We make cleaning machines for paths, yards and campuses, and sell them through dealers. Our customers can't staff night and early-morning sweeping, so we need a driverless outdoor sweeper.

1. It sweeps a path at least 1,050 mm wide, up to kerbs and walls, at up to 7 km/h. Whatever reaches out beyond its body must survive brushing a bollard.
2. It runs 4 hours on a charge. It works at 48 V, draws 2,000 W at most, and charges from our dealers' 48 V, 30 A chargers by plug or at a dock.
3. It carries 55 kg of sweepings. One person empties it without tools, and no single lift exceeds 25 kg.
4. It carries at least 20 litres of water to lay the dust.
5. Full, it climbs a 10° ramp for short stretches, and can stop and hold there.
6. It is no larger than 1,800 × 1,350 × 1,350 mm, and weighs no more than 360 kg with its battery but without water and sweepings.
7. It turns on the spot inside a circle of 2.7 m.
8. Where people may step close, it creeps at 0.25 m/s. A push of 100 N at shin height, anywhere across the front of its body, must then stop it before anything hard presses on the person. It has an emergency stop. Its stop functions reach performance level d of ISO 13849-1.
9. It works in rain and dust, and is parked outdoors in the sun.
10. Dealers change the sweeping gear, wheels and electrical units with ordinary hand tools. Bearings come in catalogue sizes.
11. We expect to sell 300 a year.
12. It is a premium product: reliability and looks come before the lowest price, but tooling must make sense at this volume. Processes and suppliers are open.

**Design reasoning**

## What the brief means in newtons and watts

The budget is 320 kg for the machine, 55 kg of sweepings and 25 kg of water: 400 kg.

- **Ramp:** 400 × 9.81 × sin 10° plus 2% rolling drag is 760 N.
- **Energy:** a 48 V, 90 Ah battery holds 4,320 Wh, so four hours allow a mean of 1,080 W, less as it ages.
- **Rear wheel:** with 60% of the load behind, each carries 1,180 N. Doubled for kerb edges, that is 2,400 N.
- **Panels:** a hand leans on them with 150 N.

Stresses under these loads are still to be calculated.

## Turning, picking up, emptying

| Question | Taken | Alternative | Why it loses |
|---|---|---|---|
| Turning | One steered and driven front wheel, ±90° | Four wheels, car steering at 40° | With the same 895 mm wheelbase the circle is 3.8 m; 2.7 m is allowed |
| | | Front castor, two driven rear wheels | With 50 mm of trail the tyre reaches 132 mm from its pivot at the height of the pushed-back bumper. There are 92 mm; the steered wheel needs 85 |
| Picking up | Roller brush that throws litter over its top | Suction | A mouth 600 × 20 mm at 20 m/s moves 0.24 m³/s. At 3 kPa and half efficiency that is 1.4 kW, above the whole mean budget |
| Emptying | Drawer with lift-out bins | One bin | 55 kg in one lift |

From front to rear come bumper, steered wheel with a side brush on either hand, roller, and hopper between the rear wheels. Battery, filter and water stand on the deck. The lidar stands on a mast, above the body.

## Brushes that float and give way

The side brushes are 470 mm across and reach past the body. Each hangs on an arm that an actuator lifts. The actuator's pin runs in a slot, so a lowered brush rests on the ground by its own weight and follows wear. New bristles touch after about 9.5° of the arm's 17°.

The spindles lean 7° off square, so a lowered brush works on its front outer quarter. A struck brush swings inward by 24° against a spring.

The roller, 280 × 610 mm, floats in the same way on a cradle. Its motor lies on the cradle's pivot axis, so the belt keeps its length as the roller sinks. At 500 rpm the bristle tips run at 7.3 m/s.

## The main drives against their needs

| Axis | Needs | Has |
|---|---|---|
| Traction, 18:1 planetary | 760 N × 0.1225 m = 93 N·m on the ramp | 42 rated, 115 peak |
| Steering, 50:1 planetary and 3:1 belt | 0.8 × 1,960 N × 0.08 m / 4 = 31 N·m, with half the weight in front | 60 rated |
| Roller lift | 29 kg (estimate) × 9.81 × 0.211 m = 60 N·m | 85 |
| Brush lift | 8 kg (estimate) × 9.81 × 0.18 m = 14 N·m | 82 |
| Roller | Depends on the litter; to be tested | 14 rated |
| Side brush | Depends on the litter; to be tested | 8 rated |

At peak torque the front tyre pulls along the ground with 115 / 0.1225 = 940 N, which fork and kingpin must carry. The steering belt, 30 mm wide, pulls 60 / 0.084 = 710 N. The kingpin turns in two opposed taper roller bearings.

## A front that yields in one piece

If the bumper's two ends moved separately, a hit at one end would cock it. So bar, stay plate and both arms hang from one shaft, and a hit anywhere swings all of it back by 17°. At the worst place, the top edge of the bar's ends, that is 46 mm.

Two springs of 2.05 N/mm, fitted with 53 N each, hold it forward. Its switches open within the first 6 mm. That takes (107 + 19) N × 123 / 162 = 96 N at the bar's top edge, the worst height.

An upright leg, though, meets the inner ultrasonic sensors on the nose, whose faces stand about 35 mm behind the bar. So 29 mm are left for stopping. From 0.25 m/s at 2 m/s² the machine needs 16 mm, which leaves only 0.05 s for switch, controller and brake. That is too little: the bar must stand further ahead of the nose and swing further, by what the stopping distance asks, measured full and downhill. Its stay plate must move ahead as far, or it is pushed into the steered wheel. The machine grows longer by it.

## Frame, skin and how they are made

At 300 a year, cut and folded sheet needs no tools of its own, and forming tools for the large shells are far simpler than injection moulds. Only small trim is injection moulded.

| Pieces | Material | Process, and what it asks |
|---|---|---|
| Deck, hood, bulkhead, arms, fork, hopper | Steel S235 | Laser, folding, welding, powder coat; inside bends of one thickness |
| Side plates | Steel S355 | Laser, welded in |
| Kingpin, stub axles, roller and drive shafts | Steel C45 | Turned, or sawn and drilled; zinc |
| Kingpin housing, trunnions, wheel hubs | Steel S235 | Turned |
| Roller's drive hub; idler hub | Aluminium 6061; acetal | Turned |
| Bins, drive panel, electronics box | Aluminium 5052 | Laser and folding |
| Body shells; visor | ABS; PC | Vacuum formed, then routed; tapered walls, round corners |
| Lamp band, bezels, shroud | ASA | Injection moulded |
| Water tank | HDPE | Rotomoulded; 10 mm of play, taken up by foam pads |
| Skirts, flaps | Natural rubber | Die cut |

The shells can't be fixed rigidly. A lower side about 980 mm long grows 2.7 mm more than steel over 40 K, so it is bonded through elastic beds 3 mm thick and screwed at one rear corner only.

Wheels, motors, actuators, bearings, belts, slides, filter, battery, lidar and closed electrical units are bought; the board that switches lamps, lifts and pump is our own.

## Power, cables and water

Current runs through an isolator, an 80 A fuse and two contactors to the motor drivers on an upright panel. Cables pass the deck in grommets. Those for the front wheel are to hang in a loop under the steering head, which lets the fork turn both ways.

The tank holds about 25 litres when brim full. The pump gives 2 l/min, which would empty it in 12 minutes. Pulses of 1 s in every 20 s would make the water last 4 hours, but at 7 km/h they wet only 2 m of path in every 39 m. So finer nozzles and a smaller pump, behind a strainer, must spray 25 l / 240 min = 0.1 l/min without a break. Whether that lays the dust is to be tested.

## Building it and opening it again

The chassis is welded and coated first. Then follow steering and wheels, roller, brush arms, bumper, deck units and upper frame, hopper, shells, and last the side brushes.

- **Roller brush:** the left door opens; idler arm and chamber cover come off; idler hub and brush slide off the shaft. The drive stays in place.
- **Filter:** under the roof lid, held by star knobs.
- **Steering drive and computer:** behind the visor, which comes off forward after three screws.
- **Bins:** one knob, then the drawer runs out 640 mm.

## Check against the brief

| Target | Verdict |
|---|---|
| 1,050 mm path | Not shown. New brushes reach about 1,065 mm at first touch, about 1,180 once the bristles are pressed 6 mm, and so within 10 mm of a kerb or wall. But they then touch the ground only from 375 mm off the middle, and the roller ends at 305: their lean or its length must close the gap. Worn brushes lean further forward and sweep a narrower path; the wear allowed is to be worked out |
| 7 km/h | Met in speed: 170 rpm gives 7.9 km/h. Side-brush tips run at only 2.0 m/s, against 1.9 m/s of travel, so a faster gear is to be worked out and cleaning at full speed tested |
| Bollard | 24° of swing; to be tested. Swung in, the bristles rub the front flap |
| 4 hours | To be tested; the roller alone is rated 800 W, so its mean must stay well below that |
| 2,000 W | Not shown: the motors' ratings add up to more, so the drivers must share a limit that leaves enough for computer, lamps and blower |
| 48 V, 30 A charging | Met: socket and docking contacts; about 3 h |
| 55 kg, lifts to 25 kg | Met for 55 kg spread evenly, at 0.9 kg a litre or more: about 11 kg a bin. Leaves fill the bins sooner. Wet sand sets the number of bins: each of three would weigh 20 × 2 + 3 = 43 kg, each of the six weighs 10 × 2 + 2 = 22 kg. Their grips run lengthwise, as a gloved hand doesn't fit across. A higher heap can pass 25 kg, up to 14.7 × 2 + 2 = 31 kg at the brim, so the bins' sides must be cut lower toward the front, to hold at most 11.5 litres; they are then to be weighed full of wet sand |
| 20 litres | Met: 25 |
| 10° ramp | Torque met at peak only, 102 of 115 N·m with a machine of 360 kg; how long the motor bears it depends on its heating, still to be calculated. Climbing takes a grip of 760 / (0.4 × 3,924) = 0.48, more as weight shifts back; if wet ground gives less, the front needs more load or the rear wheels need drives. Grip on wet ground and holding to be tested. The brake must hold 92 / 18 = 5.1 N·m at the motor. It acts on the front tyre alone, which carries 40% of the weight and can slip, so both rear wheels need spring-applied brakes too, with room made in their hubs and more 24 V power |
| Size | Met: about 1,630 × 1,200 × 1,222 mm, and at most 1,780 mm long with the longer bumper |
| 360 kg | Met by estimate: 320 kg. That leaves 40 kg for what the model still lacks; to be weighed |
| 2.7 m circle | Met: 2.40 m. The bumper may come (2,700 − 2,400) / 2 = 150 mm further ahead, and no more |
| 100 N push | Missed over the outer 27 mm of the body on each side, where only a side brush runs ahead. The bar must grow to 861 + 2 × 27 = 915 mm; its room beside the brushes has to be worked out. Over the bar's 861 mm 96 N is enough, by calculation; 29 mm are too few to stop in. The new bumper's longer travel is to be tested, and its push too, with softer springs, since springs can vary by more than the 4 N left |
| Emergency stop | Met: one button, on the rear console; whether the front needs another is for the risk assessment |
| Level d | Two-channel controller and switches chosen; to be validated |
| Rain, dust, sun | Seals, gutter and elastic beds; to be tested. Outdoors the ABS needs an ASA cap, the PC a UV-stable one and the rubber an antiozonant |
| Dealer service | Met: hand tools, catalogue bearings |
| Cost | Not costed; tools and pieces are to be, at 300 a year, before release |

Weak spots, all still open:

- The bumper is no guard at full speed; there the machine depends on its sensors. So an outdoor laser scanner of level d must watch the way ahead, and beside the nose in turns, and, through the safety controller, slow it to 0.25 m/s before it reaches anyone. The sweeper's own dust and spray must not blind it. The brushes outside the bar yield, but don't stop it.
- The hopper's front lip is low, so the bins fill as a heap: about 60 litres with a straight slope, against 88 if their fronts were as high as their backs. The buyer must say how dense the 55 kg are; if lighter than 0.9 kg a litre, the lip must rise, and if lighter than 55 / (6 × 11.5) = 0.8, the drawer needs more bins.
- Each bin is only 93 mm wide inside. A drinks can, 115 mm long, that flies in crosswise can lodge on the bins' front edges and block the mouth; how often it does is to be tested.
- The front flap hangs to the ground over its middle 450 mm, as low-flying grit would leave under a shorter one. At either end it stops about 105 mm up, to let the side brushes' bristles pass, and grit can still leave there until bristle strips fill these openings. Its middle is slit into strips 50 mm wide; whether litter still passes, and how fast the dragging strips wear, is to be tested.
- Steering and roller have no brakes. The wheel's drift and the roller's run-down after a stop must be calculated, and brakes added if either is a danger.

The model below still lacks these, and each holds up its release:

- scanner
- bumper's width and travel
- rear brakes
- finer nozzles, with their pump and strainer
- cables and hoses
- side brushes' faster gear, and their lean or the roller's length
- bins' lower sides
- bristle strips beside the front flap

design.py (build123d, millimetres) builds the pieces and their assembly, and ends with product, the parts list, where each made piece names the folder of its shop programs. Part 1 of 6:

FILE: design.py
"""Driverless three-wheeled outdoor sweeper. x runs rearward, the left side is -y, the ground is z = 0."""

import functools
import math

from build123d import *


X, Y, Z = Vector(1, 0, 0), Vector(0, 1, 0), Vector(0, 0, 1)
SIDES = (-1, 1)
STANDING = (Align.CENTER, Align.CENTER, Align.MIN)

# ---------------------------------------------------------------- stock and fasteners
THIN, LIGHT, SHEET, PLATE, STOUT, THICK = 1.52, 1.9, 3.04, 4.76, 6.35, 9.53
TUBE, TUBE_WALL = 25.4, 1.6
WALL, MOULDED, BOND, RUBBER = 4, 2.5, 0.15, 4
BED = 3  # the elastic bond between a shell and steel: it takes up what both are out, and lets the shell grow in the sun
CLEAR = {3: 3.4, 4: 4.5, 6: 6.6, 8: 9, 10: 11, 12: 13}
CLINCH_HOLE, SMALL_CLINCH_HOLE = 8.7, 5.4  # for M6 and M4
EDGE_BREAK = 0.3  # on the cut steel edges that a hand meets, milled or tumbled; it is drawn only on the bumper's bar
PITCH = {3: 0.5, 4: 0.7, 5: 0.8, 6: 1, 8: 1.25, 10: 1.5, 12: 1.75, 16: 2}

# ---------------------------------------------------------------- body
WAIST, SEAM, SILL, BODY_HALF, SHOULDER = 479, 3, 103, 458, 445
HOOD_FOOT = 380
HOOD_ROWS = [  # crown x, crown z, x of the section's foot, half width, fullness
    (53, 380, 520, 450, 2.6), (80, 510, 545, 451, 2.6), (115, 650, 570, 452, 2.62), (161, 790, 595, 452, 2.65), (227, 917, 620, 452, 2.68),
    (316, 1014, 648, 452, 2.75), (425, 1072, 680, 452, 2.85), (550, 1097, 725, 452, 2.94), (690, 1092, 785, 452, 3), (840, 1071, 875, 452, 3.05),
    (1000, 1045, 1000, 452, 3.1), (1160, 1017, 1160, 452, 3.15), (1320, 990, 1320, 451, 3.22), (1480, 970, 1480, 449, 3.38), (1660, 980, 1660, 446, 3.7)]
PROUD = WALL + BOND  # the black panels lap over the white ones
WAIST_ROWS = [(455, 139, 391), (530, 53, 477), (1200, 0, 520)]  # z, nose x, half width of the chamfer under the hood
NOSE_FOOT, NOSE_FULL, NOSE_DRAFT, WAIST_R, CREASE_R = 720, 3.03, 0.019, 22, 14
NOSE_ROWS = [  # z at the front, z at the foot, nose x, half width
    (90, 90, 64, 457.9), (272, 170, 59, 457.9), (294, 195, 45, BODY_HALF), (SHOULDER, SHOULDER, 68, BODY_HALF), (505, 505, 137, 396)]
NOSE_END, DOOR_FRONT, DOOR_REAR, DOOR_TOP, DOOR_GAP = 635, 570, 938, 360, 4
ARCH = [(175, 249), (280, 245), (400, 227), (490, 193), (DOOR_FRONT, 143)]
TAIL_LINE = [(1455, SILL), (1622, 285), (1574, SHOULDER), (1544, WAIST)]
TAIL_HALF, TAIL_TAPER, TAIL_CORNER = 330, 4, 15
BULGE_AT, BULGE_RISE, BULGE_BLEND = (1195, 153), 22, (235, 120, 120.5)  # the blend: its centre's radius and height, and its radius
POCKET_X, POCKET_Z, POCKET_W, POCKET_H = 1557, 388, 440, 64
VISOR_TOP, LAP_HALF, LID_FRONT = 950, 252, 652
VISOR_EDGE = [(202, WAIST - 9), (201, 520), (207, 580), (227, 675), (254, 765), (290, 850), (361, VISOR_TOP + 6)]
CREST_EDGE = [(335, 292), (372, 276), (425, 263), (510, 259), (LID_FRONT + 8, 262)]  # in plan
ROOF_SLOPE, ROOF_EAVES = 10, 1141  # the roof's sides end on a plane of this slope; its brow and lip are seen square to it
ROOF_BROW = [(464, 306), (456, 220), (452, 120), (451, 0)]
ROOF_LIP = [(1306, 356), (1359, 285), (1403, 150), (1418, 0)]
LID_SEAM = [(666, 951), (780, 932), (950, 892), (1130, 843), (1290, 798), (1464, 751)]
FLANK_SEAM = [(726, 508), (683, 945)]
FLANK_NOTCH, FLANK = (746, 514), Pos(0, -419.7, WAIST + 1) * Rot(-8.5, 0, 0)  # the flank's foot lies in that leaning plane
FLANK_REAR = [(1550, 508), (1512, 600), (1479, 690), (1464, 748)]
SHOULDER_REAR = [LID_SEAM[-1], (1457, 800), (1463, 850), (1488, 900), (1500, 990)]
TAIL_FOOT, TAIL_LEAN, TAIL_RISE, TAIL_RUN = (1530, 0, 484), 14, 34, 30
BAND_Z, BAND_H, TRIM_HIGH, LAMP_H, LAMP_AT, LAMP_TURN = 408, 27, 2.7, 20, 240, 52
BAND_JOINT, BAND_END, LAMP_ENDS = 240, 540, (291, 536)  # along the chord of the nose's corner, which is turned by LAMP_TURN
TAIL_LAMP = (1494, 416, 24)  # front end, height above the ground, width
NOSE_PODS, NOSE_POD_Z, FLANK_PODS, FLANK_POD_Z, POD_WEDGE = (178, 346), 345, (549, 1113), 384, 7
POD_FACE, POD_R, POD_NECK, POD_HOLE, POD_GATE, TAIL_POD_AT = (28, 56), 1.5 * MOULDED, 18, 20, 19, (410, 78)
FRONT_CAMERA_Z, MICROPHONE_Z, FLANK_CAMERA, CAMERA_HOLE = 702, 649, (814, 570), 16.5
DOME_Z, DOME_HALF, FLANK_SCREW, CORNER_SCREW = 548, 42, (745, 646), (1436, 148)
LIDAR_X, MAST_TOP, LIDAR_Z, LIDAR_D, LIDAR_H = 550, 1074, 1126, 104, 78
ANTENNAS, ANTENNA_D, ANTENNA_STUD = [(790, 0, 1097), (1450, 0, 989)], 150, -55  # they stand level, each on a saddle


# ---------------------------------------------------------------- drawing aids
def at(point, up=Z, along=None):
    """The place whose z axis points along up."""
    up = Vector(up).normalized()
    along = Vector(along) if along else (Y if abs(up.X) > 0.9 else X)
    return Location(Plane(origin=Vector(point), z_dir=up, x_dir=along - up * along.dot(up)))


def polar(radius, *angles):
    return [(radius * math.cos(math.radians(a)), radius * math.sin(math.radians(a))) for a in angles]


def corners(x, y, about=(0, 0)):
    return [(about[0] + i * x, about[1] + j * y) for i in SIDES for j in SIDES]


def outline(points):
    """A face through (x, y) corners. A third number rounds a corner, or chamfers it if negative; a list of points is a spline."""
    ends = [(Vector(*p[0][:2]), Vector(*p[-1][:2])) if isinstance(p, list) else (Vector(*p[:2]),) * 2 for p in points]
    edges, reached = [], []
    for k, p in enumerate(points):
        start, end = ends[k]
        if isinstance(p, list):
            edges.append(Edge.make_spline([Vector(*q) for q in p]))
        elif len(p) == 3:
            back, on = (ends[k - 1][1] - start).normalized(), (ends[(k + 1) % len(points)][0] - start).normalized()
            half = math.radians(back.get_angle(on)) / 2
            leg = p[2] / math.tan(half) if p[2] > 0 else -p[2]
            crown = start + (back + on).normalized() * (p[2] / math.sin(half) - p[2])
            start, end = start + back * leg, start + on * leg
            edges.append(Edge.make_three_point_arc(start, crown, end) if p[2] > 0 else Edge.make_line(start, end))
        reached.append((start, end))
    edges += [Edge.make_line(a[1], b[0]) for a, b in zip(reached, reached[1:] + reached[:1]) if (a[1] - b[0]).length > 1e-6]
    face = Face(Wire.combine(edges)[0])
    return face if face.normal_at().Z > 0 else -face


def around(*circles):
    """The face inside a string that is drawn anticlockwise round circles of (x, y, radius)."""
    pairs = list(zip(circles, circles[1:] + circles[:1]))
    leaves = [math.atan2(b[1] - a[1], b[0] - a[0]) - math.acos((a[2] - b[2]) / math.dist(a[:2], b[:2])) for a, b in pairs]
    rim = lambda circle, angle: Vector(circle[0] + circle[2] * math.cos(angle), circle[1] + circle[2] * math.sin(angle))
    edges = []
    for k, (a, b) in enumerate(pairs):
        start, sweep = leaves[k - 1], (leaves[k] - leaves[k - 1]) % math.tau
        edges += [Edge.make_three_point_arc(*(rim(a, start + sweep * u) for u in (0, 0.5, 1))), Edge.make_line(rim(a, leaves[k]), rim(b, leaves[k]))]
    return Face(Wire(edges))


def both_sides(half):
    """The points of a half outline, then their mirror images across the second axis."""
    flip = lambda p: [flip(q) for q in p[::-1]] if isinstance(p, list) else (-p[0], *p[1:])
    return half + flip(half)


def strip(line, thick):
    """The section of a bent sheet whose middle runs along line. Its inside radii are one thickness."""
    line, left, right = [Vector(*p) for p in line], [], []
    for k, p in enumerate(line):
        before = (p - line[k - 1] if k else line[1] - p).normalized()
        after = (line[k + 1] - p).normalized() if k < len(line) - 1 else before
        turn = before.cross(after).Z
        out = (Z.cross(before) + Z.cross(after)) * (thick / 2 / (1 + before.dot(after)))
        for side, way in ((left, 1), (right, -1)):
            q = p + out * way
            side.append((q.X, q.Y, thick if turn * way > 0 else 2 * thick) if abs(turn) > 1e-9 else (q.X, q.Y))
    return outline(left + right[::-1])


def prism(plane, points, start, end):
    """The outline on that plane, drawn out from start to end along its normal."""
    return Solid.extrude(plane.offset(start) * outline(points), plane.z_dir * (end - start))


def bent(plane, line, thick, start, end):
    """A sheet bent along a line on that plane, as wide as from start to end along its normal."""
    return Solid.extrude(plane.offset(start) * strip(line, thick), plane.z_dir * (end - start))


def block(x0, x1, y0, y1, z0, z1):
    return Solid.make_box(x1 - x0, y1 - y0, z1 - z0, Plane(origin=(x0, y0, z0)))


def slot(length, width):
    """Corners of a stadium along the first axis."""
    return [(i * length / 2, j * width / 2, width / 2) for i, j in ((-1, -1), (1, -1), (1, 1), (-1, 1))]


def rounded(length, width, radius, about=(0, 0)):
    return [(about[0] + i * length / 2, about[1] + j * width / 2, radius) for i, j in ((-1, -1), (1, -1), (1, 1), (-1, 1))]


def rod(diameter, start, way, length):
    return Solid.make_cylinder(diameter / 2, length, Plane(at(start, way)))


def pierce(diameter, points):
    """Round holes in the open sketch."""
    with Locations(*points):
        Circle(diameter / 2, mode=Mode.SUBTRACT)


def bore(diameter, starts, way, depth):
    """Holes in the open part."""
    add([rod(diameter, start, way, depth) for start in starts], mode=Mode.SUBTRACT)


def turn(profile):
    """Revolves a profile of (radius, z) about the open part's z axis."""
    revolve(Plane.XZ * outline(profile), Axis.Z)


def hexagon(across, start, end):
    return prism(Plane.XY, polar(across / math.sqrt(3), *range(0, 360, 60)), start, end)


def plate(edge, thick, *holes, windows=()):
    """A flat piece: its edge, round holes as (diameter, centres), and windows."""
    face = lambda shape: shape if isinstance(shape, Face) else outline(shape)
    with BuildPart() as piece:
        with BuildSketch():
            add(face(edge))
            for window in windows:
                add(face(window), mode=Mode.SUBTRACT)
            for diameter, centres in holes:
                pierce(diameter, centres)
        extrude(amount=thick)
    return piece.part


def box_tube(width, height, wall, length):
    with BuildPart() as tube:
        with BuildSketch():
            RectangleRounded(width, height, 2 * wall)
            RectangleRounded(width - 2 * wall, height - 2 * wall, wall, mode=Mode.SUBTRACT)
        extrude(amount=length / 2, both=True)
    return tube.part


def turned(profile):
    with BuildPart() as piece:
        turn(profile)
    return piece.part


def ring(inside, outside, start, end):
    return turned([(inside / 2, start), (outside / 2, start), (outside / 2, end), (inside / 2, end)])


def on(points, z):
    return [(x, y, z) for x, y in points]


def swung(point, pivot, angle):
    """A point of (x, z) turned anticlockwise about a pivot."""
    return tuple(Vector(*pivot) + (Vector(*point) - Vector(*pivot)).rotate(Axis.Z, angle))[:2]


def mirrored(piece):
    return mirror(piece, Plane.XZ)


# ---------------------------------------------------------------- the skin
def oval(angle, full):
    c, s = math.cos(angle), math.sin(angle)
    r = (abs(c) ** full + abs(s) ** full) ** (-1 / full)
    return r * c, r * s


def hood_point(row, angle):
    """A point of the hood; between two rows it follows a smooth curve through them."""
    k = min(max(int(row), 0), len(HOOD_ROWS) - 2)
    u, b, c = row - k, HOOD_ROWS[k], HOOD_ROWS[k + 1]
    a = HOOD_ROWS[k - 1] if k else [2 * p - q for p, q in zip(b, c)]
    d = HOOD_ROWS[k + 2] if k + 2 < len(HOOD_ROWS) else [2 * q - p for p, q in zip(b, c)]
    x, z, foot, half, full = [q + u / 2 * (r - p + u * (2 * p - 5 * q + 4 * r - s + u * (3 * (q - r) + s - p))) for p, q, r, s in zip(a, b, c, d)]
    across, up = oval(angle, full)
    return Vector(foot + (x - foot) * up, -half * across, HOOD_FOOT + (z - HOOD_FOOT) * up)


ARC = [math.pi * k / 24 for k in range(25)]


def arch(points):
    return Wire([Edge.make_spline(points, parameters=list(range(len(points)))), Edge.make_line(points[-1], points[0])])


@functools.cache
def hood(depth):
    """The upper body, depth under its white surface. Its sections fan out over the nose and stand upright along the roof."""
    sections = []
    for row, (x, z, foot, *_) in enumerate(HOOD_ROWS):
        points, square = [], Vector(z - HOOD_FOOT, 0, foot - x)
        for a in ARC:
            across = hood_point(row, a + 0.001) - hood_point(row, a - 0.001)
            out = square.cross(across).normalized()
            normal = (hood_point(row + 0.01, a) - hood_point(row - 0.01, a)).cross(across).normalized() if row and 0 < a < ARC[-1] else out
            points.append(hood_point(row, a) - out * (depth / abs(out.dot(normal))))
        sections.append(arch(points))
    return Solid.make_loft(sections)


def faceted(rows, depth):
    """Rows of points round a plan, moved in by depth with mitred creases. The first and last rows stay level."""
    moved = []
    for i, row in enumerate(rows):
        moved.append([])
        for k, p in enumerate(row):
            along = row[k + 1] - row[k - 1] if 0 < k < len(row) - 1 else X * (1 if k else -1)
            normals = [(rows[j + 1][k] - rows[j][k]).cross(along).normalized() for j in (i - 1, i) if 0 <= j < len(rows) - 1]
            way = normals[0] + normals[1] if len(normals) == 2 else Vector(normals[0].X, normals[0].Y)
            moved[-1].append(p - way * (depth / way.dot(normals[0])))
    return moved


@functools.cache
def waist(depth):
    """What the chamfer at the foot of the hood leaves standing."""
    foot, full = 560, 2.65
    rows = [[Vector(foot - (foot - x) * s, -half * c, z) for c, s in (oval(a, full) for a in ARC)] for z, x, half in WAIST_ROWS]
    sections = []
    for row in faceted(rows, depth):
        row = [Vector(p.X, p.Y, row[0].Z) for p in row]
        tail = [row[-1], row[-1] + X * 1200, row[0] + X * 1200, row[0]]
        sections.append(Wire([Edge.make_spline(row, tangents=[-X, X]), *(Edge.make_line(a, b) for a, b in zip(tail, tail[1:]))]))
    return Solid.make_loft(sections, ruled=True)


@functools.cache
def hood_on_waist(depth):
    body = (hood(depth) & waist(depth)).solid()
    crease = [edge for edge in body.edges() if WAIST < edge.bounding_box().min.Z and edge.bounding_box().max.Z < WAIST_ROWS[1][0] and edge.bounding_box().size.X > 100]
    return body.fillet(WAIST_R - depth, crease)


@functools.cache
def nose(depth):
    """The front of the lower body, depth under its surface."""
    rows = [[Vector(NOSE_FOOT - (NOSE_FOOT - x) * s, -half * c * (1 + NOSE_DRAFT * (0.15 - s)), front + (foot - front) * (1 - s) ** 1.5) for c, s in (oval(a, NOSE_FULL) for a in ARC)]
            for front, foot, x, half in NOSE_ROWS]
    rows = faceted(rows, depth)
    for row in rows:
        row[0], row[-1] = (Vector(NOSE_FOOT, p.Y, p.Z) for p in (row[0], row[-1]))
    body = Solid.make_loft([arch(row) for row in rows], ruled=True)
    creases = sorted((edge for edge in body.edges() if edge.bounding_box().size.X > 300 and edge.bounding_box().size.Y > 300), key=lambda edge: (edge @ 0.5).Z)
    return body.fillet(CREASE_R - depth, creases[1:-1])


@functools.cache
def stern(depth):
    """The left half of the lower body behind the nose, depth under its surface."""
    faces = [(Vector(0, -BODY_HALF, SHOULDER), Vector(0, -1, 1.03))]
    for k, ((x0, z0), (x1, z1)) in enumerate(zip(TAIL_LINE, TAIL_LINE[1:])):
        out, taper = Vector(z1 - z0, 0, x0 - x1).normalized(), math.tan(math.radians(TAIL_TAPER))
        faces.append((Vector(x0, -TAIL_HALF, z0), out - Y * taper))
        if k < 2:
            faces.append((Vector(x0, -BODY_HALF, z0) - out * (TAIL_CORNER + taper * (BODY_HALF - TAIL_HALF)), out - Y))
    far, high, radius = BULGE_BLEND
    blend = [(far - math.sqrt((radius + depth) ** 2 - (high - z + depth) ** 2), z - depth) for z in (-0.3, 6, BULGE_RISE)]
    rim = Edge.make_three_point_arc(*blend)
    section = Face(Wire([rim, *Wire.make_polygon([blend[2], (0, blend[2][1]), (0, blend[0][1]), blend[0]], close=False).edges()]))
    section = section.fillet_2d(CREASE_R - depth, [section.vertices().sort_by_distance(blend[2])[0]])
    bulge = at((BULGE_AT[0], -BODY_HALF, BULGE_AT[1]), -Y, -Z) * Solid.revolve(Plane.XZ * section, 360, Axis.Z)
    body = block(NOSE_END - 50, 1700, depth - BODY_HALF, 30 - TAIL_HALF, SILL - 30, WAIST + 20)
    for point, out in faces:
        body = body.split(Plane(at(point - out.normalized() * depth, out)), Keep.BOTTOM)
    creases = [edge for edge in body.edges() if (p := edge.center()).X > NOSE_END and p.Y < 29 - TAIL_HALF and SILL - 29 < p.Z < WAIST + 19]
    return body.fillet(CREASE_R - depth, creases) + (bulge & block(0, 1700, -500, 0, SILL - 30, WAIST))


@functools.cache
def fascia(depth):
    """The middle of the tail, with the pocket for the hopper's handles, depth under its surface."""
    body = block(1350, 1700, -TAIL_HALF - 20, TAIL_HALF + 20, SILL - 20, WAIST + 20)
    for (x0, z0), (x1, z1) in zip(TAIL_LINE, TAIL_LINE[1:]):
        out = Vector(z1 - z0, 0, x0 - x1).normalized()
        body = body.split(Plane(at(Vector(x0, 0, z0) - out * depth, out)), Keep.BOTTOM)
    body = body.fillet(CREASE_R - depth, [edge for edge in body.edges().filter_by(Axis.Y) if SILL < edge.center().Z < WAIST])
    rims = [Plane.YZ.offset(POCKET_X - depth + rise) * outline(rounded(POCKET_W + 2 * grow, POCKET_H + 2 * grow, 20 + grow, (0, POCKET_Z))).outer_wire()
            for rise, grow in ((0, 0.7 * depth), (70, 0.7 * depth + 25))]
    body -= Solid.make_loft(rims, ruled=True)
    field = max((face for face in body.faces() if face.inner_wires()), key=lambda face: face.area)
    return body.fillet(11 - depth, field.inner_wires()[0].edges())


TAIL = at(TAIL_FOOT, (math.cos(math.radians(TAIL_LEAN)), 0, math.sin(math.radians(TAIL_LEAN))), Y)  # x across, y up the slope
TAIL_FLAT = [(345, 44), (352, 240), (322, 345), (255, 402)]
CONSOLE_AT, CONSOLE_SIZE, CONSOLE_RIM, CONSOLE_HIGH = 274, (440, 200), 26, 70
CONSOLE = TAIL * Pos(0, CONSOLE_AT, TAIL_RISE)
CONSOLE_FACE = Pos(0, 0, CONSOLE_HIGH) * Rot(TAIL_LEAN, 0, 0)


@functools.cache
def tail_dish(depth):
    """The tail panel's raised field on its flat rim, depth under its surface."""
    flat = outline(both_sides([(x, y, 30) for x, y in TAIL_FLAT])).outer_wire()
    slope = math.atan2(TAIL_RISE, TAIL_RUN)
    grow = lambda by: flat.offset_2d(by) if by else flat
    inset = depth * math.tan(slope / 2)
    field = Solid.make_loft([Pos(0, 0, -depth - 1) * grow(TAIL_RUN + 1 / math.tan(slope) - inset), Pos(0, 0, TAIL_RISE - depth) * grow(-inset)], ruled=True)
    field = field.fillet(CREASE_R - depth, field.faces().sort_by(Axis.Z)[-1].edges())
    return field + block(-480, 480, -40, 540, -30, -depth)


@functools.cache
def console_dish(depth):
    """The console's box on its flat rim, depth under its surface."""
    rims = [Pos(0, 0, z) * outline(rounded(CONSOLE_SIZE[0] - 2 * inset, CONSOLE_SIZE[1] - 2 * inset, 45 - inset)).outer_wire()
            for z, inset in ((-5, 1.03 * depth - 1), (115, 1.03 * depth + 24))]
    box = Solid.make_loft(rims, ruled=True).split(Plane(CONSOLE_FACE * Pos(0, 0, -depth)), Keep.BOTTOM)
    box = box.fillet(CREASE_R - depth, max(box.faces().filter_by(GeomType.PLANE), key=lambda face: face.normal_at().Z).edges())
    return box + block(-290, 290, -160, 160, -20, WALL - depth)


def on_skin(body, start, way):
    """Where a line first meets a body, and the surface's normal there."""
    point, normal = body.find_intersection_points(Axis(Vector(start), Vector(way)))[0]
    return point, normal if normal.dot(Vector(way)) < 0 else -normal


def flipped(place, side):
    """A place on the left side, or its mirror image on the right."""
    p, flip = Plane(place), lambda v: Vector(v.X, -side * v.Y, v.Z)
    return at(flip(p.origin), flip(p.z_dir), flip(p.x_dir) * -side)


def seat_on(body, start, way, lift=0.1):
    """A place on the skin whose z points out of it and whose y points up."""
    point, normal = on_skin(body, start, way)
    return at(point + normal * lift, normal, Z.cross(normal))


@functools.cache
def fittings():
    """Where the sensors sit on the skin. Of a pair, this is the left one."""
    return {
        "nose pods": [seat_on(nose(0), (0, -y, NOSE_POD_Z), X) for y in NOSE_PODS],
        "front flank pod": seat_on(nose(0), (FLANK_PODS[0], -600, FLANK_POD_Z), Y),
        "rear flank pod": at((FLANK_PODS[1], -BODY_HALF - 0.1, FLANK_POD_Z), -Y),
        "tail pod": TAIL * Pos(-TAIL_POD_AT[0], TAIL_POD_AT[1], 0.12),
        "front camera": seat_on(hood(-PROUD), (0, 0, FRONT_CAMERA_Z), X),
        "microphone": seat_on(hood(-PROUD), (0, 0, MICROPHONE_Z), X),
        "flank camera": seat_on(hood(0), (FLANK_CAMERA[0], -600, FLANK_CAMERA[1]), Y),
        "flank screw": seat_on(hood(0), (FLANK_SCREW[0], -600, FLANK_SCREW[1]), Y, 0),
        "lamp": seat_on(nose(0), (LAMP_AT, -600, BAND_Z), Y),
        "antenna studs": [Pos(on_skin(hood(-PROUD), (x + ANTENNA_STUD, 0, 1300), -Z)[0]) for x, _, _ in ANTENNAS]}


WEDGE = Rot(POD_WEDGE, 0, 0)  # levels a sensor on a leaning wall


def drillings(name):
    """Diameter and place of each hole that is drilled in a shell, along the place's z. A left shell stands for its pair."""
    f = fittings()
    pair = lambda d, places: [(d, flipped(p, s)) for p in places for s in SIDES]
    return {
        "nose": pair(POD_HOLE, [p * WEDGE for p in f["nose pods"]] + [f["front flank pod"]]) + pair(8, [f["lamp"]]),
        "lower side": [(POD_HOLE, f["rear flank pod"]), (8, at((TAIL_LAMP[0] + 16, -BODY_HALF, TAIL_LAMP[1]), -Y)), (CLEAR[4], at((CORNER_SCREW[0], -BODY_HALF, CORNER_SCREW[1]), -Y))],
        "fascia": [(d, at((POCKET_X, y, z), X)) for d, y, z in FASCIA_HOLES],
        "flank": [(CAMERA_HOLE, FLANK.inverse() * f["flank camera"]), (CLEAR[4], FLANK.inverse() * f["flank screw"])],
        "visor": [(CAMERA_HOLE, f["front camera"]), (8.2, f["microphone"])],
        "roof": [(14, ROOF.inverse() * p) for p in f["antenna studs"]],
        "tail panel": [(d, Pos(x, y, TAIL_RISE)) for d, x, y in TAIL_HOLES] + [(POD_HOLE, TAIL.inverse() * flipped(f["tail pod"], s)) for s in SIDES],
        "console": [(d, CONSOLE_FACE * Pos(x, y)) for d, x, y in CONSOLE_UNITS.values()] + [(CLEAR[6], Pos(x, y, WALL)) for x, y in CONSOLE_SCREWS]}[name]


def drill_shell(name):
    add([place * rod(d, (0, 0, 5), -Z, 14) for d, place in drillings(name)], mode=Mode.SUBTRACT)


HOPPER_KNOB_Z, HANDLE_Z, HANDLE_Y, HANDLE_SPAN = 400, 381, 125, 96
HANDLE_SCREWS = [s * HANDLE_Y + i * HANDLE_SPAN / 2 for s in SIDES for i in SIDES]
FASCIA_HOLES = [(13, 0, HOPPER_KNOB_Z), *((CLEAR[6], y, HANDLE_Z) for y in HANDLE_SCREWS)]
STAY_Y, PANEL_HOLE = 234, 22.5
CONSOLE_SCREWS = corners(STAY_Y, 55)
TAIL_SCREWS = [(s * STAY_Y, 120) for s in SIDES]
CONSOLE_UNITS = {"stop": (PANEL_HOLE, 150, 30), "lid key": (PANEL_HOLE, 150, -28), "key": (PANEL_HOLE, -160, 28), "socket": (PANEL_HOLE, -160, -22),
                 "reset": (PANEL_HOLE, 70, 50), "camera": (CAMERA_HOLE, 0, 54), "screen": (12, 0, -14)}
CONTACTS_AT, CONTACT_SCREWS, CONSOLE_PORTS = 86, [(-70, 86), (70, 86)], (-160, 0, 150)
ISOLATOR_AT, FILLER_AT, FILLER_THREAD = (-310, 190), (292, 307), 40  # on the tail panel
TAIL_HOLES = [*((CLEAR[6], x, y + CONSOLE_AT) for x, y in CONSOLE_SCREWS), *((CLEAR[6], x, y) for x, y in TAIL_SCREWS + CONTACT_SCREWS),
              *((25, x, CONSOLE_AT) for x in CONSOLE_PORTS), (20, 0, CONTACTS_AT), (PANEL_HOLE, *ISOLATOR_AT), (FILLER_THREAD + 1, *FILLER_AT),
              *((11, s * (115 + 17 * k), y) for s in SIDES for k in range(6) for y in (69, 86, 103))]  # the last are the fan's vents

# Trim lines, each as seen along the direction in which its shell is routed.
NOSE_TRIM = [(0, ARCH[0][1]), ARCH, (DOOR_FRONT, DOOR_TOP, 24), (NOSE_END, DOOR_TOP), (NOSE_END, WAIST - 1), (0, WAIST - 1)]
LOWER_SIDE_TRIM = [(NOSE_END + 2, DOOR_TOP), (DOOR_REAR, DOOR_TOP, 24), (DOOR_REAR, SILL), (1700, SILL), (1700, WAIST - 1), (NOSE_END + 2, WAIST - 1)]
CHEEK_TRIM = [(0, WAIST + 1), (FLANK_SEAM[0][0], WAIST + 1), *FLANK_SEAM, (LID_SEAM[0][0] - SEAM, LID_SEAM[0][1] - SEAM, 5), (LID_FRONT - 4, 999), (LID_FRONT - 4, 1200), (0, 1200)]
SHOULDER_TRIM = [(LID_FRONT, 1200), (LID_FRONT, 1000), LID_SEAM, SHOULDER_REAR, (1500, 1200)]
VISOR_TRIM = [VISOR_EDGE, (0, VISOR_EDGE[-1][1]), (0, VISOR_EDGE[0][1])]
VISOR_ARCH = both_sides([(DOME_HALF, WAIST - 9), (DOME_HALF, DOME_Z + DOME_HALF + 6, DOME_HALF)])
CREST_TRIM = [(200, -CREST_EDGE[0][1]), [(x, -y) for x, y in CREST_EDGE], CREST_EDGE[::-1], (200, CREST_EDGE[0][1])]
ROOF = Rot(0, ROOF_SLOPE, 0) * Pos(0, 0, ROOF_EAVES)
ROOF_TRIM = [(ROOF_BROW[0][0], 400), (ROOF_LIP[0][0], 400), ROOF_LIP + [(x, -y) for x, y in ROOF_LIP[-2::-1]],
             (ROOF_LIP[0][0], -400), (ROOF_BROW[0][0], -400), [(x, -y) for x, y in ROOF_BROW] + ROOF_BROW[-2::-1]]
PEDESTAL_HOLE = 143


def skin(trim, outside, inside):
    """The part of the upper skin inside a trim, between two depths."""
    body = hood if trim.bounding_box().min.Z > WAIST_ROWS[1][0] else hood_on_waist
    return (body(outside) & trim) - body(inside)


def make_nose():
    with BuildPart() as shell:
        add((nose(0) & prism(Plane.XZ, NOSE_TRIM, -600, 600)) - nose(WALL))
        drill_shell("nose")
    return shell.part


def make_left_lower_side():
    with BuildPart() as shell:
        add((stern(0) & prism(Plane.XZ, LOWER_SIDE_TRIM, TAIL_HALF + 1.5, 600)) - stern(WALL))
        drill_shell("lower side")
    return shell.part


def make_fascia():
    with BuildPart() as shell:
        add((fascia(0) & block(1400, 1700, 1.5 - TAIL_HALF, TAIL_HALF - 1.5, SILL, WAIST - 1)) - fascia(WALL))
        drill_shell("fascia")
    return shell.part


def make_left_cheek():
    with BuildPart() as shell:
        add(skin(prism(Plane.XZ, CHEEK_TRIM, LAP_HALF, 600), 0, WALL))
    return shell.part


@functools.cache
def flank_trim():
    """The flank's edge as seen square to the plane of its foot."""
    def seen(x, z):
        local = Plane(FLANK).to_local_coords(on_skin(hood_on_waist(0), (x, -600, z), Y)[0])
        return x, round(local.Z, 1)
    (notch_x, notch_z), (front, _), (x0, z0) = FLANK_NOTCH, *FLANK_SEAM
    top = [(x0 + 2, z0), *((x, z - SEAM) for x, z in LID_SEAM[1:])]
    return [(notch_x, -10), (*seen(notch_x, notch_z), 5), seen(front + 1.5, notch_z), [seen(*p) for p in top], [seen(*p) for p in FLANK_REAR[::-1]], (1530, -10)]


def make_left_flank():
    with BuildPart() as shell:
        add(FLANK.inverse() * skin(FLANK * prism(Plane.XZ, flank_trim(), 0, 200), 0, WALL))
        drill_shell("flank")
    return shell.part


def make_left_shoulder():
    with BuildPart() as shell:
        add(skin(prism(Plane.XZ, SHOULDER_TRIM, LAP_HALF, 600), 0, WALL))
    return shell.part


def make_visor():
    with BuildPart() as shell:
        add(skin(prism(Plane.XZ, VISOR_TRIM, -400, 400) & block(0, 500, -400, 400, WAIST + 1, VISOR_TOP), -PROUD, -BOND))
        add(prism(Plane.YZ, VISOR_ARCH, 0, 200), mode=Mode.SUBTRACT)
        drill_shell("visor")
    return shell.part


def make_crest():
    with BuildPart() as shell:
        add(skin(prism(Plane.XY, CREST_TRIM, VISOR_TOP + 4, 1200) & block(0, LID_FRONT - 5, -400, 400, 0, 1200), -PROUD, -BOND))
        bore(PEDESTAL_HOLE, [(LIDAR_X, 0, 1050)], Z, 100)
    return shell.part


SEAL_THICK, SEAL_HALF, SEAL_PROUD, BULB_PROUD = 2, LAP_HALF - 2, 2.4, 1.6
GUTTER_X = [LID_FRONT + x for x in (-20, -7, 5, 13)]  # its front edge, its groove, and the end of its upstand


def make_brow_seal():  # under the crest's front edge; the visor is drawn onto it
    return skin(block(0, 500, -SEAL_HALF, SEAL_HALF, VISOR_TOP - 10, VISOR_TOP + 14), -0.6, SEAL_THICK - 0.6)


def make_lid_seal():  # a gutter under the crest's rear edge; the roof shuts on its upstand, and it drains into the cheeks' seams
    front, groove, upstand, rear = GUTTER_X
    band = lambda x0, x1, grow=0: block(x0, x1, -LAP_HALF - grow, LAP_HALF + grow, VISOR_TOP, 1200)
    with BuildPart() as gutter:
        add(skin(band(front, rear), -SEAL_PROUD, WALL + SEAL_THICK))
        add(band(groove, upstand, 5) - hood(WALL), mode=Mode.SUBTRACT)
        add(band(front - 5, groove + 5, 5) - hood(-BOND), mode=Mode.SUBTRACT)
    return gutter.part


def make_left_visor_seal():  # on the cheek's front edge; the visor is drawn onto its bulb, which is drawn solid
    band = lambda inner, outer, grow=0: block(0, 500, -LAP_HALF - outer, -LAP_HALF - inner, WAIST + 4 - grow, VISOR_TOP - 10 + grow)
    with BuildPart() as seal:
        add(skin(band(-8, 10), -BULB_PROUD, WALL + SEAL_THICK))
        add(band(0, 15, 2) - hood_on_waist(WALL), mode=Mode.SUBTRACT)
    return seal.part


def make_right_visor_seal():
    return mirrored(make_left_visor_seal())


def make_left_flank_seal():  # inside the flank's upper edge; the lid shuts on it, and water runs off along the seam
    edge = [[(x, z + rise) for x, z in LID_SEAM] for rise in (10, -14)]
    return skin(prism(Plane.XZ, [edge[0], edge[1][::-1]], LAP_HALF, 600) & block(704, 1452, -600, 0, 0, 1200), WALL, WALL + SEAL_THICK)


def make_left_cheek_seal():  # inside the cheek's rear edge; flank and lid lie on it
    line = [(709, 670), FLANK_SEAM[1], (LID_SEAM[0][0] - 4, 958), (LID_FRONT - 2, 1000), (LID_FRONT - 2, 1200)]
    return skin(prism(Plane.XZ, shifted(line, (16, 0)) + shifted(line[::-1], (-16, 0)), LAP_HALF, 600), WALL, WALL + SEAL_THICK)


def make_right_flank_seal():
    return mirrored(make_left_flank_seal())


def make_right_cheek_seal():
    return mirrored(make_left_cheek_seal())


def make_tail_seal():  # behind the tail panel's rim; its lip lies on flanks and lid
    slab = TAIL * block(-480, 480, 110, 560, -WALL - SEAL_THICK, -WALL)
    return (hood(WALL) & slab) - hood(WALL + 15)


def make_roof():
    with BuildPart() as shell:
        add(ROOF.inverse() * skin(prism(Plane(ROOF), ROOF_TRIM, 0, 200), -PROUD, -BOND))
        drill_shell("roof")
    return shell.part


@functools.cache
def tail_trim():
    """The tail panel's rim, which follows the inside of the flanks and the lid."""
    rays = [(Vector(0, 45), -X), *((Vector(0, 150), Vector(-c, s)) for c, s in polar(1, 0, 14, 28, 40, 50, 62, 76, 90))]
    plane = Plane(TAIL)
    edge = [plane.to_local_coords(on_skin(hood(WALL + 3), plane.from_local_coords(p + way * 600), -(plane.x_dir * way.X + plane.y_dir * way.Y))[0]) for p, way in rays]
    half = [(round(-p.X, 1), round(p.Y, 1)) for p in edge]
    return [(-410, 0), (410, 0), half + [(-x, y) for x, y in half[-2::-1]]]


def make_tail_panel():
    with BuildPart() as shell:
        add((tail_dish(0) & prism(Plane.XY, tail_trim(), -WALL - 5, 60)) - tail_dish(WALL))
        drill_shell("tail panel")
    return shell.part


def make_console():
    half = [size / 2 + CONSOLE_RIM for size in CONSOLE_SIZE]
    with BuildPart() as shell:
        add((console_dish(0) & block(-half[0], half[0], -half[1], half[1], -2, 120)) - console_dish(WALL))
        drill_shell("console")
    return shell.part


def make_right_lower_side():
    return mirrored(make_left_lower_side())


def make_right_cheek():
    return mirrored(make_left_cheek())


def make_right_flank():
    return mirrored(make_left_flank())


def make_right_shoulder():
    return mirrored(make_left_shoulder())


# ---------------------------------------------------------------- lamps and sensors on the skin
CORNER = Pos(0, 0, BAND_Z) * Rot(0, 0, LAMP_TURN - 90) * Rot(90, 0, 0)  # x along the chord, y up, z outward


def on_nose(trim, high, frame=Location()):
    return (frame.inverse() * nose(-high) & trim) - frame.inverse() * nose(-BOND)


def band_trim():
    left = [tuple((CORNER * Pos(BAND_JOINT - 1, 0, out)).position)[:2] for out in (160, 120)]
    plan = [(0, left[0][1]), *left, *((x, -y) for x, y in left[::-1]), (0, -left[0][1])]
    return prism(Plane.XY, plan, BAND_Z - BAND_H / 2, BAND_Z + BAND_H / 2)


def lamp_window(play):
    front, rear = LAMP_ENDS
    return prism(Plane.XY, rounded(rear - front + play, LAMP_H + play, (LAMP_H + play) / 2, ((front + rear) / 2, 0)), 80, 220)


def bezel_trim():
    half = BAND_H / 2
    return prism(Plane.XY, [(BAND_JOINT, half), (BAND_JOINT, -half), (BAND_END, -half, half), (BAND_END, half, half)], 80, 220) - lamp_window(0.8)


def make_lamp_band():
    with BuildPart() as band:
        add(on_nose(band_trim(), TRIM_HIGH))
    return band.part


def make_left_lamp_bezel():
    with BuildPart() as bezel:
        add(on_nose(bezel_trim(), TRIM_HIGH, CORNER))
    return bezel.part


def make_left_front_lamp():
    with BuildPart() as lamp:
        add(on_nose(lamp_window(0), TRIM_HIGH + 1, CORNER))
    return lamp.part


def make_left_tail_lamp():
    front, z, width = TAIL_LAMP
    with BuildPart() as lamp:
        add((stern(-3.5) & prism(Plane.XZ, rounded(400, width, width / 2, (front + 200, z)), TAIL_HALF + 20, 600)) - stern(-0.15))
    return lamp.part


def make_right_lamp_bezel():
    return mirror(make_left_lamp_bezel(), Plane.YZ)


def make_right_front_lamp():
    return mirror(make_left_front_lamp(), Plane.YZ)


def make_right_tail_lamp():
    return mirrored(make_left_tail_lamp())


FLAT_POD, WEDGE_POD, FLANK_POD, TAIL_POD = Pos(0, 0, 6), WEDGE * Pos(0, 0, 10), Pos(0, 0, 9), Rot(TAIL_LEAN, 0, 0) * Pos(0, 0, 56)  # each face over its wall


def pod(face, depth):
    """The hump for an ultrasonic sensor, depth under its surface. Its face is z = 0; it runs on through the wall."""
    (wide, high), rise = POD_FACE, face.position.length
    with BuildPart() as hump:
        for z in (depth, rise + 12):
            grow = 8 - 2 * depth + min(9, 0.9 * rise) * z / rise
            with BuildSketch(Plane.XY.offset(-z)):
                SlotOverall(high + grow, wide + grow, rotation=90)
        loft()
        fillet(hump.faces().sort_by(Axis.Z)[-1].edges(), POD_R - depth)
    return hump.part


def pod_wall(face):
    """What lies under a bezel's foot."""
    if face is FLANK_POD:
        return (fittings()["rear flank pod"] * face).inverse() * stern(-BOND)
    return face.inverse() * block(-100, 100, -100, 100, -100, 0)


def pod_bezel(face):
    with BuildPart() as bezel:
        add(pod(face, 0) - pod(face, MOULDED))
        add(pod_wall(face), mode=Mode.SUBTRACT)
        bore(POD_NECK + 0.6, [(0, 0, 0)], -Z, MOULDED)
    return bezel.part


def make_flat_bezel():
    return pod_bezel(FLAT_POD)


def make_wedge_bezel():
    return pod_bezel(WEDGE_POD)


def make_tail_bezel():
    return pod_bezel(TAIL_POD)


def make_left_flank_bezel():
    """Its foot follows the blend of the wheel's bulge."""
    return pod_bezel(FLANK_POD)


def make_right_flank_bezel():
    return mirror(make_left_flank_bezel(), Plane.YZ)


def make_ultrasonic_sensor():
    wide, high = POD_FACE
    with BuildPart() as sensor:
        with BuildSketch(Plane.XY.offset(0.1)):
            SlotOverall(high, wide, rotation=90)
        extrude(amount=2.5)
        add(rod(POD_NECK, (0, 0, 1), -Z, 31))
        bore(16, [(0, s * 14, 2.6) for s in SIDES], -Z, 0.6)  # sender and receiver
        bore(8, [(0, POD_GATE, 0.1)], Z, 0.6)  # clears the scar of the bezel's gate
    return sensor.part


def make_camera():
    with BuildPart() as camera:
        turn([(0, -32), (8, -32, -1), (8, 0), (11, 0), (11, 3.5, -1), (6, 3.5), (5, 1.5), (0, 2.5)])
    return camera.part


def make_microphone():
    with BuildPart() as microphone:
        turn([(0, -16), (4, -16), (4, 0), (6, 0), (6, 2, -0.6), (0, 2)])
    return microphone.part


# ---------------------------------------------------------------- sizes of the running gear
WHEEL_D, WHEEL_W, WHEEL_RECESS, WEB_AT, WEB, WHEEL_PILOT = 245, 80, 146, 10, 6, 70
AXLE_Z, WHEEL_BOLTS = WHEEL_D / 2, polar(47, 45, 135, 225, 315)
STEER_X, REAR_X = 296, 1191
DECK_TOP, DECK_HALF, SIDE_IN = 432, 430, 322
DECK_UNDER, SIDE_OUT = DECK_TOP - SHEET, SIDE_IN + PLATE
FORK_IN, CROWN_Z, CROWN_BOLTS, DRIVE_BOLTS = 45, 256, polar(36, 45, 135, 225, 315), polar(61, 0, 60, 120, 180)
LEG_HALF, RELEASE_LEAN = 64, 45  # the legs' half width at the crown; the brake's lever leans rearward, under the bumper's swing
CROWN_TOP, PEG_D, PEG_LONG, PEG_R = CROWN_Z + THICK, 15.875, 40, 85
FIXED_PEGS = polar(PEG_R, 103, -103)
HOUSING_Z, LOWER_CONE_Z, UPPER_CONE_Z, CONE_T, HEAD_PLATE_Z = 280, 290, 354, 18.25, 312
HOUSING_D, HOUSING_FLANGE, HOUSING_BOLTS = 88, 12, polar(57, 45, 135, 225, 315)
CROSS_TUBES, CROSS_TUBE, CROSS_WALL = (224, 368), (38.1, 50.8), 2.1
STEER_PULLEY_Z, STEER_TEETH, STEER_PITCH, STEER_BELT_W, SERVO_Y = 366, (66, 22), 8, 30, 216.8
KINGPIN_TOP, KINGPIN_KEY, KEY_Z = 410.7, (32, 8, 7), 388
MOTOR_BOLTS, MOTOR_PILOT, MOTOR_SHAFT = polar(35, 45, 135, 225, 315), 50, 19
SERVO_SCREWS, BRIDGE_SCREWS, ENCODER_SCREWS = corners(52, 44), [(-106, 0), (106, 0)], [(-27, 0), (27, 0)]
STUB_BOLTS, STUB_SHOULDER, HUB_FACE, HUB_LONG, BEARING_W = polar(33, 90, 210, 330), 15, 56, 62, 15

BRUSH_PIVOT, BRUSH_DROP, PIVOT_LONG, PIVOT_D = (500, 238), 17, 90, 25.4
BRUSH_Y = SIDE_OUT + PIVOT_LONG / 2
BRUSH_D, BRISTLE_DROP, DISC_D, DISC_H, BRUSH_HUB_D, BRUSH_HUB_H, HUB_UNDER = 470, 92, 278, 25, 150, 30, 13
BRUSH_SCREWS, GEARBOX_SCREWS, BRUSH_SHAFT, BRUSH_PIN_Z = polar(52, 90, 210, 330), polar(26, 45, 135, 225, 315), 18, 15
ARM_Z, ARM_W, ARM_FRONT, BRUSH_MOTOR_Z, BRUSH_LIFT_PIN = 212.5, 84, 420, 36, (443, 248)
# A brush that strikes something swings in under the body, against a spring: its plate turns on one bush under the arm, and hangs by curved slots on four more.
SWING_AT, BRUSH_SWING, SWING_FLANGE, SWING_D, SWING_PLAY, THRUST = (463, 0), 24, (24, 3), 13, 0.3, 1
ARM_BOLTS = [SWING_AT, *((x, s * 24) for x in (442, 474) for s in SIDES)]
SWING_SPRING, SWING_SPRING_FREE, SWING_SPRING_LONG, SWING_HOOK, SWING_POST = (2.5, 25, 15), 77, 102, (383.5, 236), (-3, 66.3)  # the post: along and across the arm from the plate's bend
# The motor's plate is bent about a diagonal: raised, a brush leans 5 degrees back and 5 outward; lowered, it works on its front and its kerb side.
MOTOR_PLATE, PLATE_BEND_X, BRUSH_TILT, BRUSH_AHEAD, BRUSH_ASIDE = STOUT, 385, 7, 65, 3
LUG_HIGH, LUG_GAP, ACTUATOR_SHUT = 25, 21, 155

ROLLER, ROLLER_D, ROLLER_LONG, ROLLER_PIVOT, ROLLER_DROP = (766, 185), 280, 610, (580, 285), 34
ROLLER_SLOPE = math.degrees(math.atan2(ROLLER[1] - ROLLER_PIVOT[1], ROLLER[0] - ROLLER_PIVOT[0]))
ROLLER_REACH = math.dist(ROLLER, ROLLER_PIVOT)
CORE_BORE, CORE_D, ROLLER_SHAFT, HUB_PIN_Y, DRIVE_PINS = 76, 90, 19.05, 317.5, polar(41.5, 90, 270)
CRADLE_IN, BAR, BAR_SIZE, ROLLER_LIFT_Y, ROLLER_LIFT_X, ROLLER_LIFT_PIN = 343, (612.5, 385), (25.4, 38.1), -100, 424, (572, 350)
CRADLE_OUT, BAR_SCREWS = CRADLE_IN + THICK, [(BAR[0], BAR[1] + s * 10) for s in SIDES]
IDLER_OUT, IDLER_END = CRADLE_OUT + THICK, 398
ROLLER_TEETH, ROLLER_PITCH, ROLLER_BELT_W, PULLEY_Y, PULLEY_HUB, SHAFT_END = (30, 60), 5, 25, 430, 12, 432  # the pulleys' hubs point outward
DRIVE_BEARING_Y, DRIVE_BEARING_W, DRIVE_KEY, DRIVE_KEY_Y = 374, 12, (32, 6, 6), 413  # a ball bearing 6004 next to the small pulley

GUARD_GAP, GUARD_DEEP, GUARD_HALF = 25, 55, [(-36, 36), (ROLLER_REACH + 23, 56), (ROLLER_REACH + 56, 23)]
GUARD_EDGE = [(x, -y) for x, y in GUARD_HALF] + GUARD_HALF[::-1]
HOOD_LINE, BULKHEAD_X, FLAP_Z = [(548, 105), (548, 161), (680, 318), (924.5, 396)], 925, 119
FLAP_SCREWS = [(y, FLAP_Z) for y in range(-280, 281, 140)]
SKIRT_X, SKIRT_Z, SKIRT_SCREWS, COVER_SCREWS = (580, 951), (6, 92), [(x, 76) for x in (596, 648, 800, 915)], [(872, 324), (611, 108), (918, 140)]
ROLLER_LOW, SHAFT_ROOM = swung(ROLLER, ROLLER_PIVOT, -ROLLER_DROP), 15  # where a worn roller's shaft ends up, and the radius that it needs


def along_cradle(*distances, aside=0):
    """Points on the line from the cradle's pivot to the roller, or beside it."""
    return [swung((ROLLER_PIVOT[0] + d, ROLLER_PIVOT[1] + aside), ROLLER_PIVOT, ROLLER_SLOPE) for d in distances]


GUARD_HOLES, JACK_AT, JACK_HIGH, JACK_LONG = [(50, 0), (100, 0)], 135, 6.5, 30
SPANNER_AT, SPANNER_ROOM = 122, 18  # a spanner goes onto the jack screw from outside, between the belt's runs, through a window in the guard's back and into one in the arm
BEARING_BOLTS, GUARD_POSTS = along_cradle(ROLLER_REACH - 45, ROLLER_REACH + 45), along_cradle(*(x for x, _ in GUARD_HOLES))
IDLER_BOLTS = [along_cradle(30, aside=s * 54)[0] for s in SIDES]
# The actuators only lift. Each rod's pin runs in a slot as long as its stroke, so that a lowered brush rides the ground on its own weight.
LIFT_TOP = DECK_UNDER - LUG_HIGH
LIFTS = [*(((BRUSH_LIFT_PIN[0], s * BRUSH_Y, LIFT_TOP), (BRUSH_LIFT_PIN[0], s * BRUSH_Y, BRUSH_LIFT_PIN[1])) for s in SIDES),
         ((ROLLER_LIFT_X, ROLLER_LIFT_Y, LIFT_TOP), (ROLLER_LIFT_PIN[0], ROLLER_LIFT_Y, ROLLER_LIFT_PIN[1]))]  # the pins of each actuator
STROKES = [round(math.dist(top[::2], swung(low[::2], pivot, angle)) - math.dist(top, low), 2)
           for (top, low), pivot, angle in zip(LIFTS, (BRUSH_PIVOT, BRUSH_PIVOT, ROLLER_PIVOT), (BRUSH_DROP, BRUSH_DROP, -ROLLER_DROP))]
CLEVISES = [at(pins[end], side * Y, away.cross(side * Y)) for end, away in enumerate((-Z, Z)) for pins, side in zip(LIFTS, (-1, 1, -1))]
LUGS = [clevis * Pos(0, 0, z) for clevis in CLEVISES[:5] for z in (LUG_GAP / 2, -LUG_GAP / 2 - PLATE)]  # under the deck, and on the brush arms
ARM_LUG_HIGH = BRUSH_LIFT_PIN[1] - ARM_Z - SHEET

# ---------------------------------------------------------------- sizes of hopper, doors, bumper and what stands on the deck
SLIDE, SLIDE_Z, SLIDE_X, SLIDE_SCREWS, SLIDE_STAGE = (76, 19), 374, (938, 1548), (965, 1150, 1330, 1510), 320  # each of its two stages runs so far
HOPPER_FRONT, HOPPER_BACK, HOPPER_HALF, HOPPER_FLOOR, HOPPER_TOP, HOPPER_LIP = 934, POCKET_X - WALL, SIDE_IN - SLIDE[1] - SHEET, 106, 424, 215
HOPPER_HEEL, RIM_W, BAY_END, HOPPER_SWITCH = [(1444, HOPPER_FLOOR), (HOPPER_BACK, 224)], 17, 1535, (952, 315)
BIN_W, BIN_PITCH, BIN_TOP, BIN_PLAY, BIN_SHEET, BIN_GRIP, GRIP_TUBE, GRIP_LONG = 96, 98, 385, 13, THIN, (1265, 372), (19.05, 1.6), 140  # the bins pass under the deck's tab for the knob
DECK_END = HOPPER_BACK - LIGHT - 2 * SHEET
HINGE, HINGE_ZS, HINGE_D, HINGE_HALF, DOOR_LIFT, DOOR_KNOB = (929, 456), (147, 305), 10, 20, 11, (598, 252)
BUMPER_R, BUMPER_FRONT, BUMPER_ARC, BUMPER_Z, BUMPER_BAR = 620, -10, 88, 208, (STOUT, 25.4)
BUMPER_CENTRE, BUMPER_HOLES, BUMPER_HOLE, BUMPER_PLATE_Z = BUMPER_FRONT + BUMPER_R, [11.5 * (k - 3.5) for k in range(8)], (14, 6.5, 11), 229  # a slot's length, width and height
# The bumper hangs from one shaft, so that a hit anywhere swings all of it back: by 50 at its ends, by 57 in its middle.
BUMPER_PIVOT, BUMPER_SWING, BUMPER_BACK, BUMPER_ARM_Y, BUMPER_ARM_W = (140, 395), 17, 150, 150, 50
BUMPER_SHAFT_HALF, HANGER_IN, HANGER_BUSH = 155, 157, (12.05, 14, 7, 20, 1)  # the bush's bore, outside, length, flange and its thickness
BUMPER_ARM_IN, HANGER_OUT = BUMPER_ARM_Y - STOUT / 2, HANGER_IN + STOUT
STRIKER_X, STRIKER_Z, STRIKER_H, STRIKER_OUT = BUMPER_PIVOT[0] + BUMPER_ARM_W / 2, 272, 40, 200
BUMPER_SWITCH_Y, BUMPER_SWITCH_GAP, BUMPER_SWITCH_PROUD = 184, 2, 15  # its head stands clear of all fixed steel; it opens within the bar's first 6 mm
SPRING, SPRING_FREE, SPRING_LONG, SPRING_X, SPRING_Y = (2.5, 30, 8), 106, 80, 132, 127  # wire, outside and active coils
SPIGOT_FLANGE, SPIGOT_NECK = (30, 4), (24, 8)  # diameter and length
HOOPS, POST_Y, ROOF_RAIL_Y, FOOT_SCREWS = [(702.7, 925), (1330, 835)], 345, 300, [(-27, 0), (27, 0)]  # x and top of each hoop
MAST_HALF, LID_HINGE, LID_OPEN, LID_TUBES, LID_TUBE_HALF = 125, (605, 1060), 38, [(850, 1008), (1330, 935)], 180
STRUT_FOOT, STRUT_HEAD, STRUT_SPACER, LID_FOOT = (823, 959), (1045, 964), 5.5, 8
LATCH_Y, LATCH_AXIS, LATCH_SCREWS, BOLT_D, BOLT_STROKE = -116, 23, [(0, 12), (0, 48)], 8, 10
LID_ARM_IN, LIDAR_SCREWS, LIDAR_BASE = MAST_HALF + 0.5, polar(40, 45, 135, 225, 315), 27
BATTERY_AT, BATTERY, STRAP_W, STRAP_FOOT = (918, -30), (270, 370, 250), 31.75, 32
TANK_AT, TANK, TANK_GROOVE, TANK_FLUTE, TANK_DRAFT, TANK_CAP_X, TANK_CAP_D = (1030, 275), (520, 164, 354), 8, 14, 1.2, -170, 50
TANK_PLAY, TANK_PAD = 10, (38, 26, 15)  # the moulding may be 1% out: foam pads hold it off its stops and its strap
TANK_STRAP = (TANK[1] + 4, TANK[2] - TANK_GROOVE + TANK_PLAY)
TANK_PORTS = {"inlet": (38, 0, 290), "drain": (14, 33, 25)}  # diameter and place in its rear wall
FILTER_AT, FILTER, FILTER_BOX, FILTER_KNOBS = (1255, -60), (270, 390, 80), (330, 470, 168), [(0, -205), (0, 205)]
BOX_SCREWS, BLOWER_SCREWS, SHAKER_SCREWS = corners(FILTER_BOX[0] / 2 + 16, 190), polar(72, 45, 135, 225, 315), [(-44, 0), (44, 0)]
SHAKER_PORT, FILTER_HATCH, HATCH_KNOBS, HATCH_GAP = (-90, -150), (284, 444), corners(153, 150), 4  # the hatch is drawn down onto its nuts
PUMP_AT, SPEAKER_AT, FLANGE_SCREWS, NOZZLES = (620, 300), (620, -285), [(-48, 0), (48, 0)], [(175, s * 250) for s in SIDES]
TRAY_X, TRAY, TRAY_POSTS, TRAY_PORTS, PORT_Z, MOUNT_H = 550, (240, 440, 100), corners(70, 200, (-25, 0)), (-10, 110), 60, 20
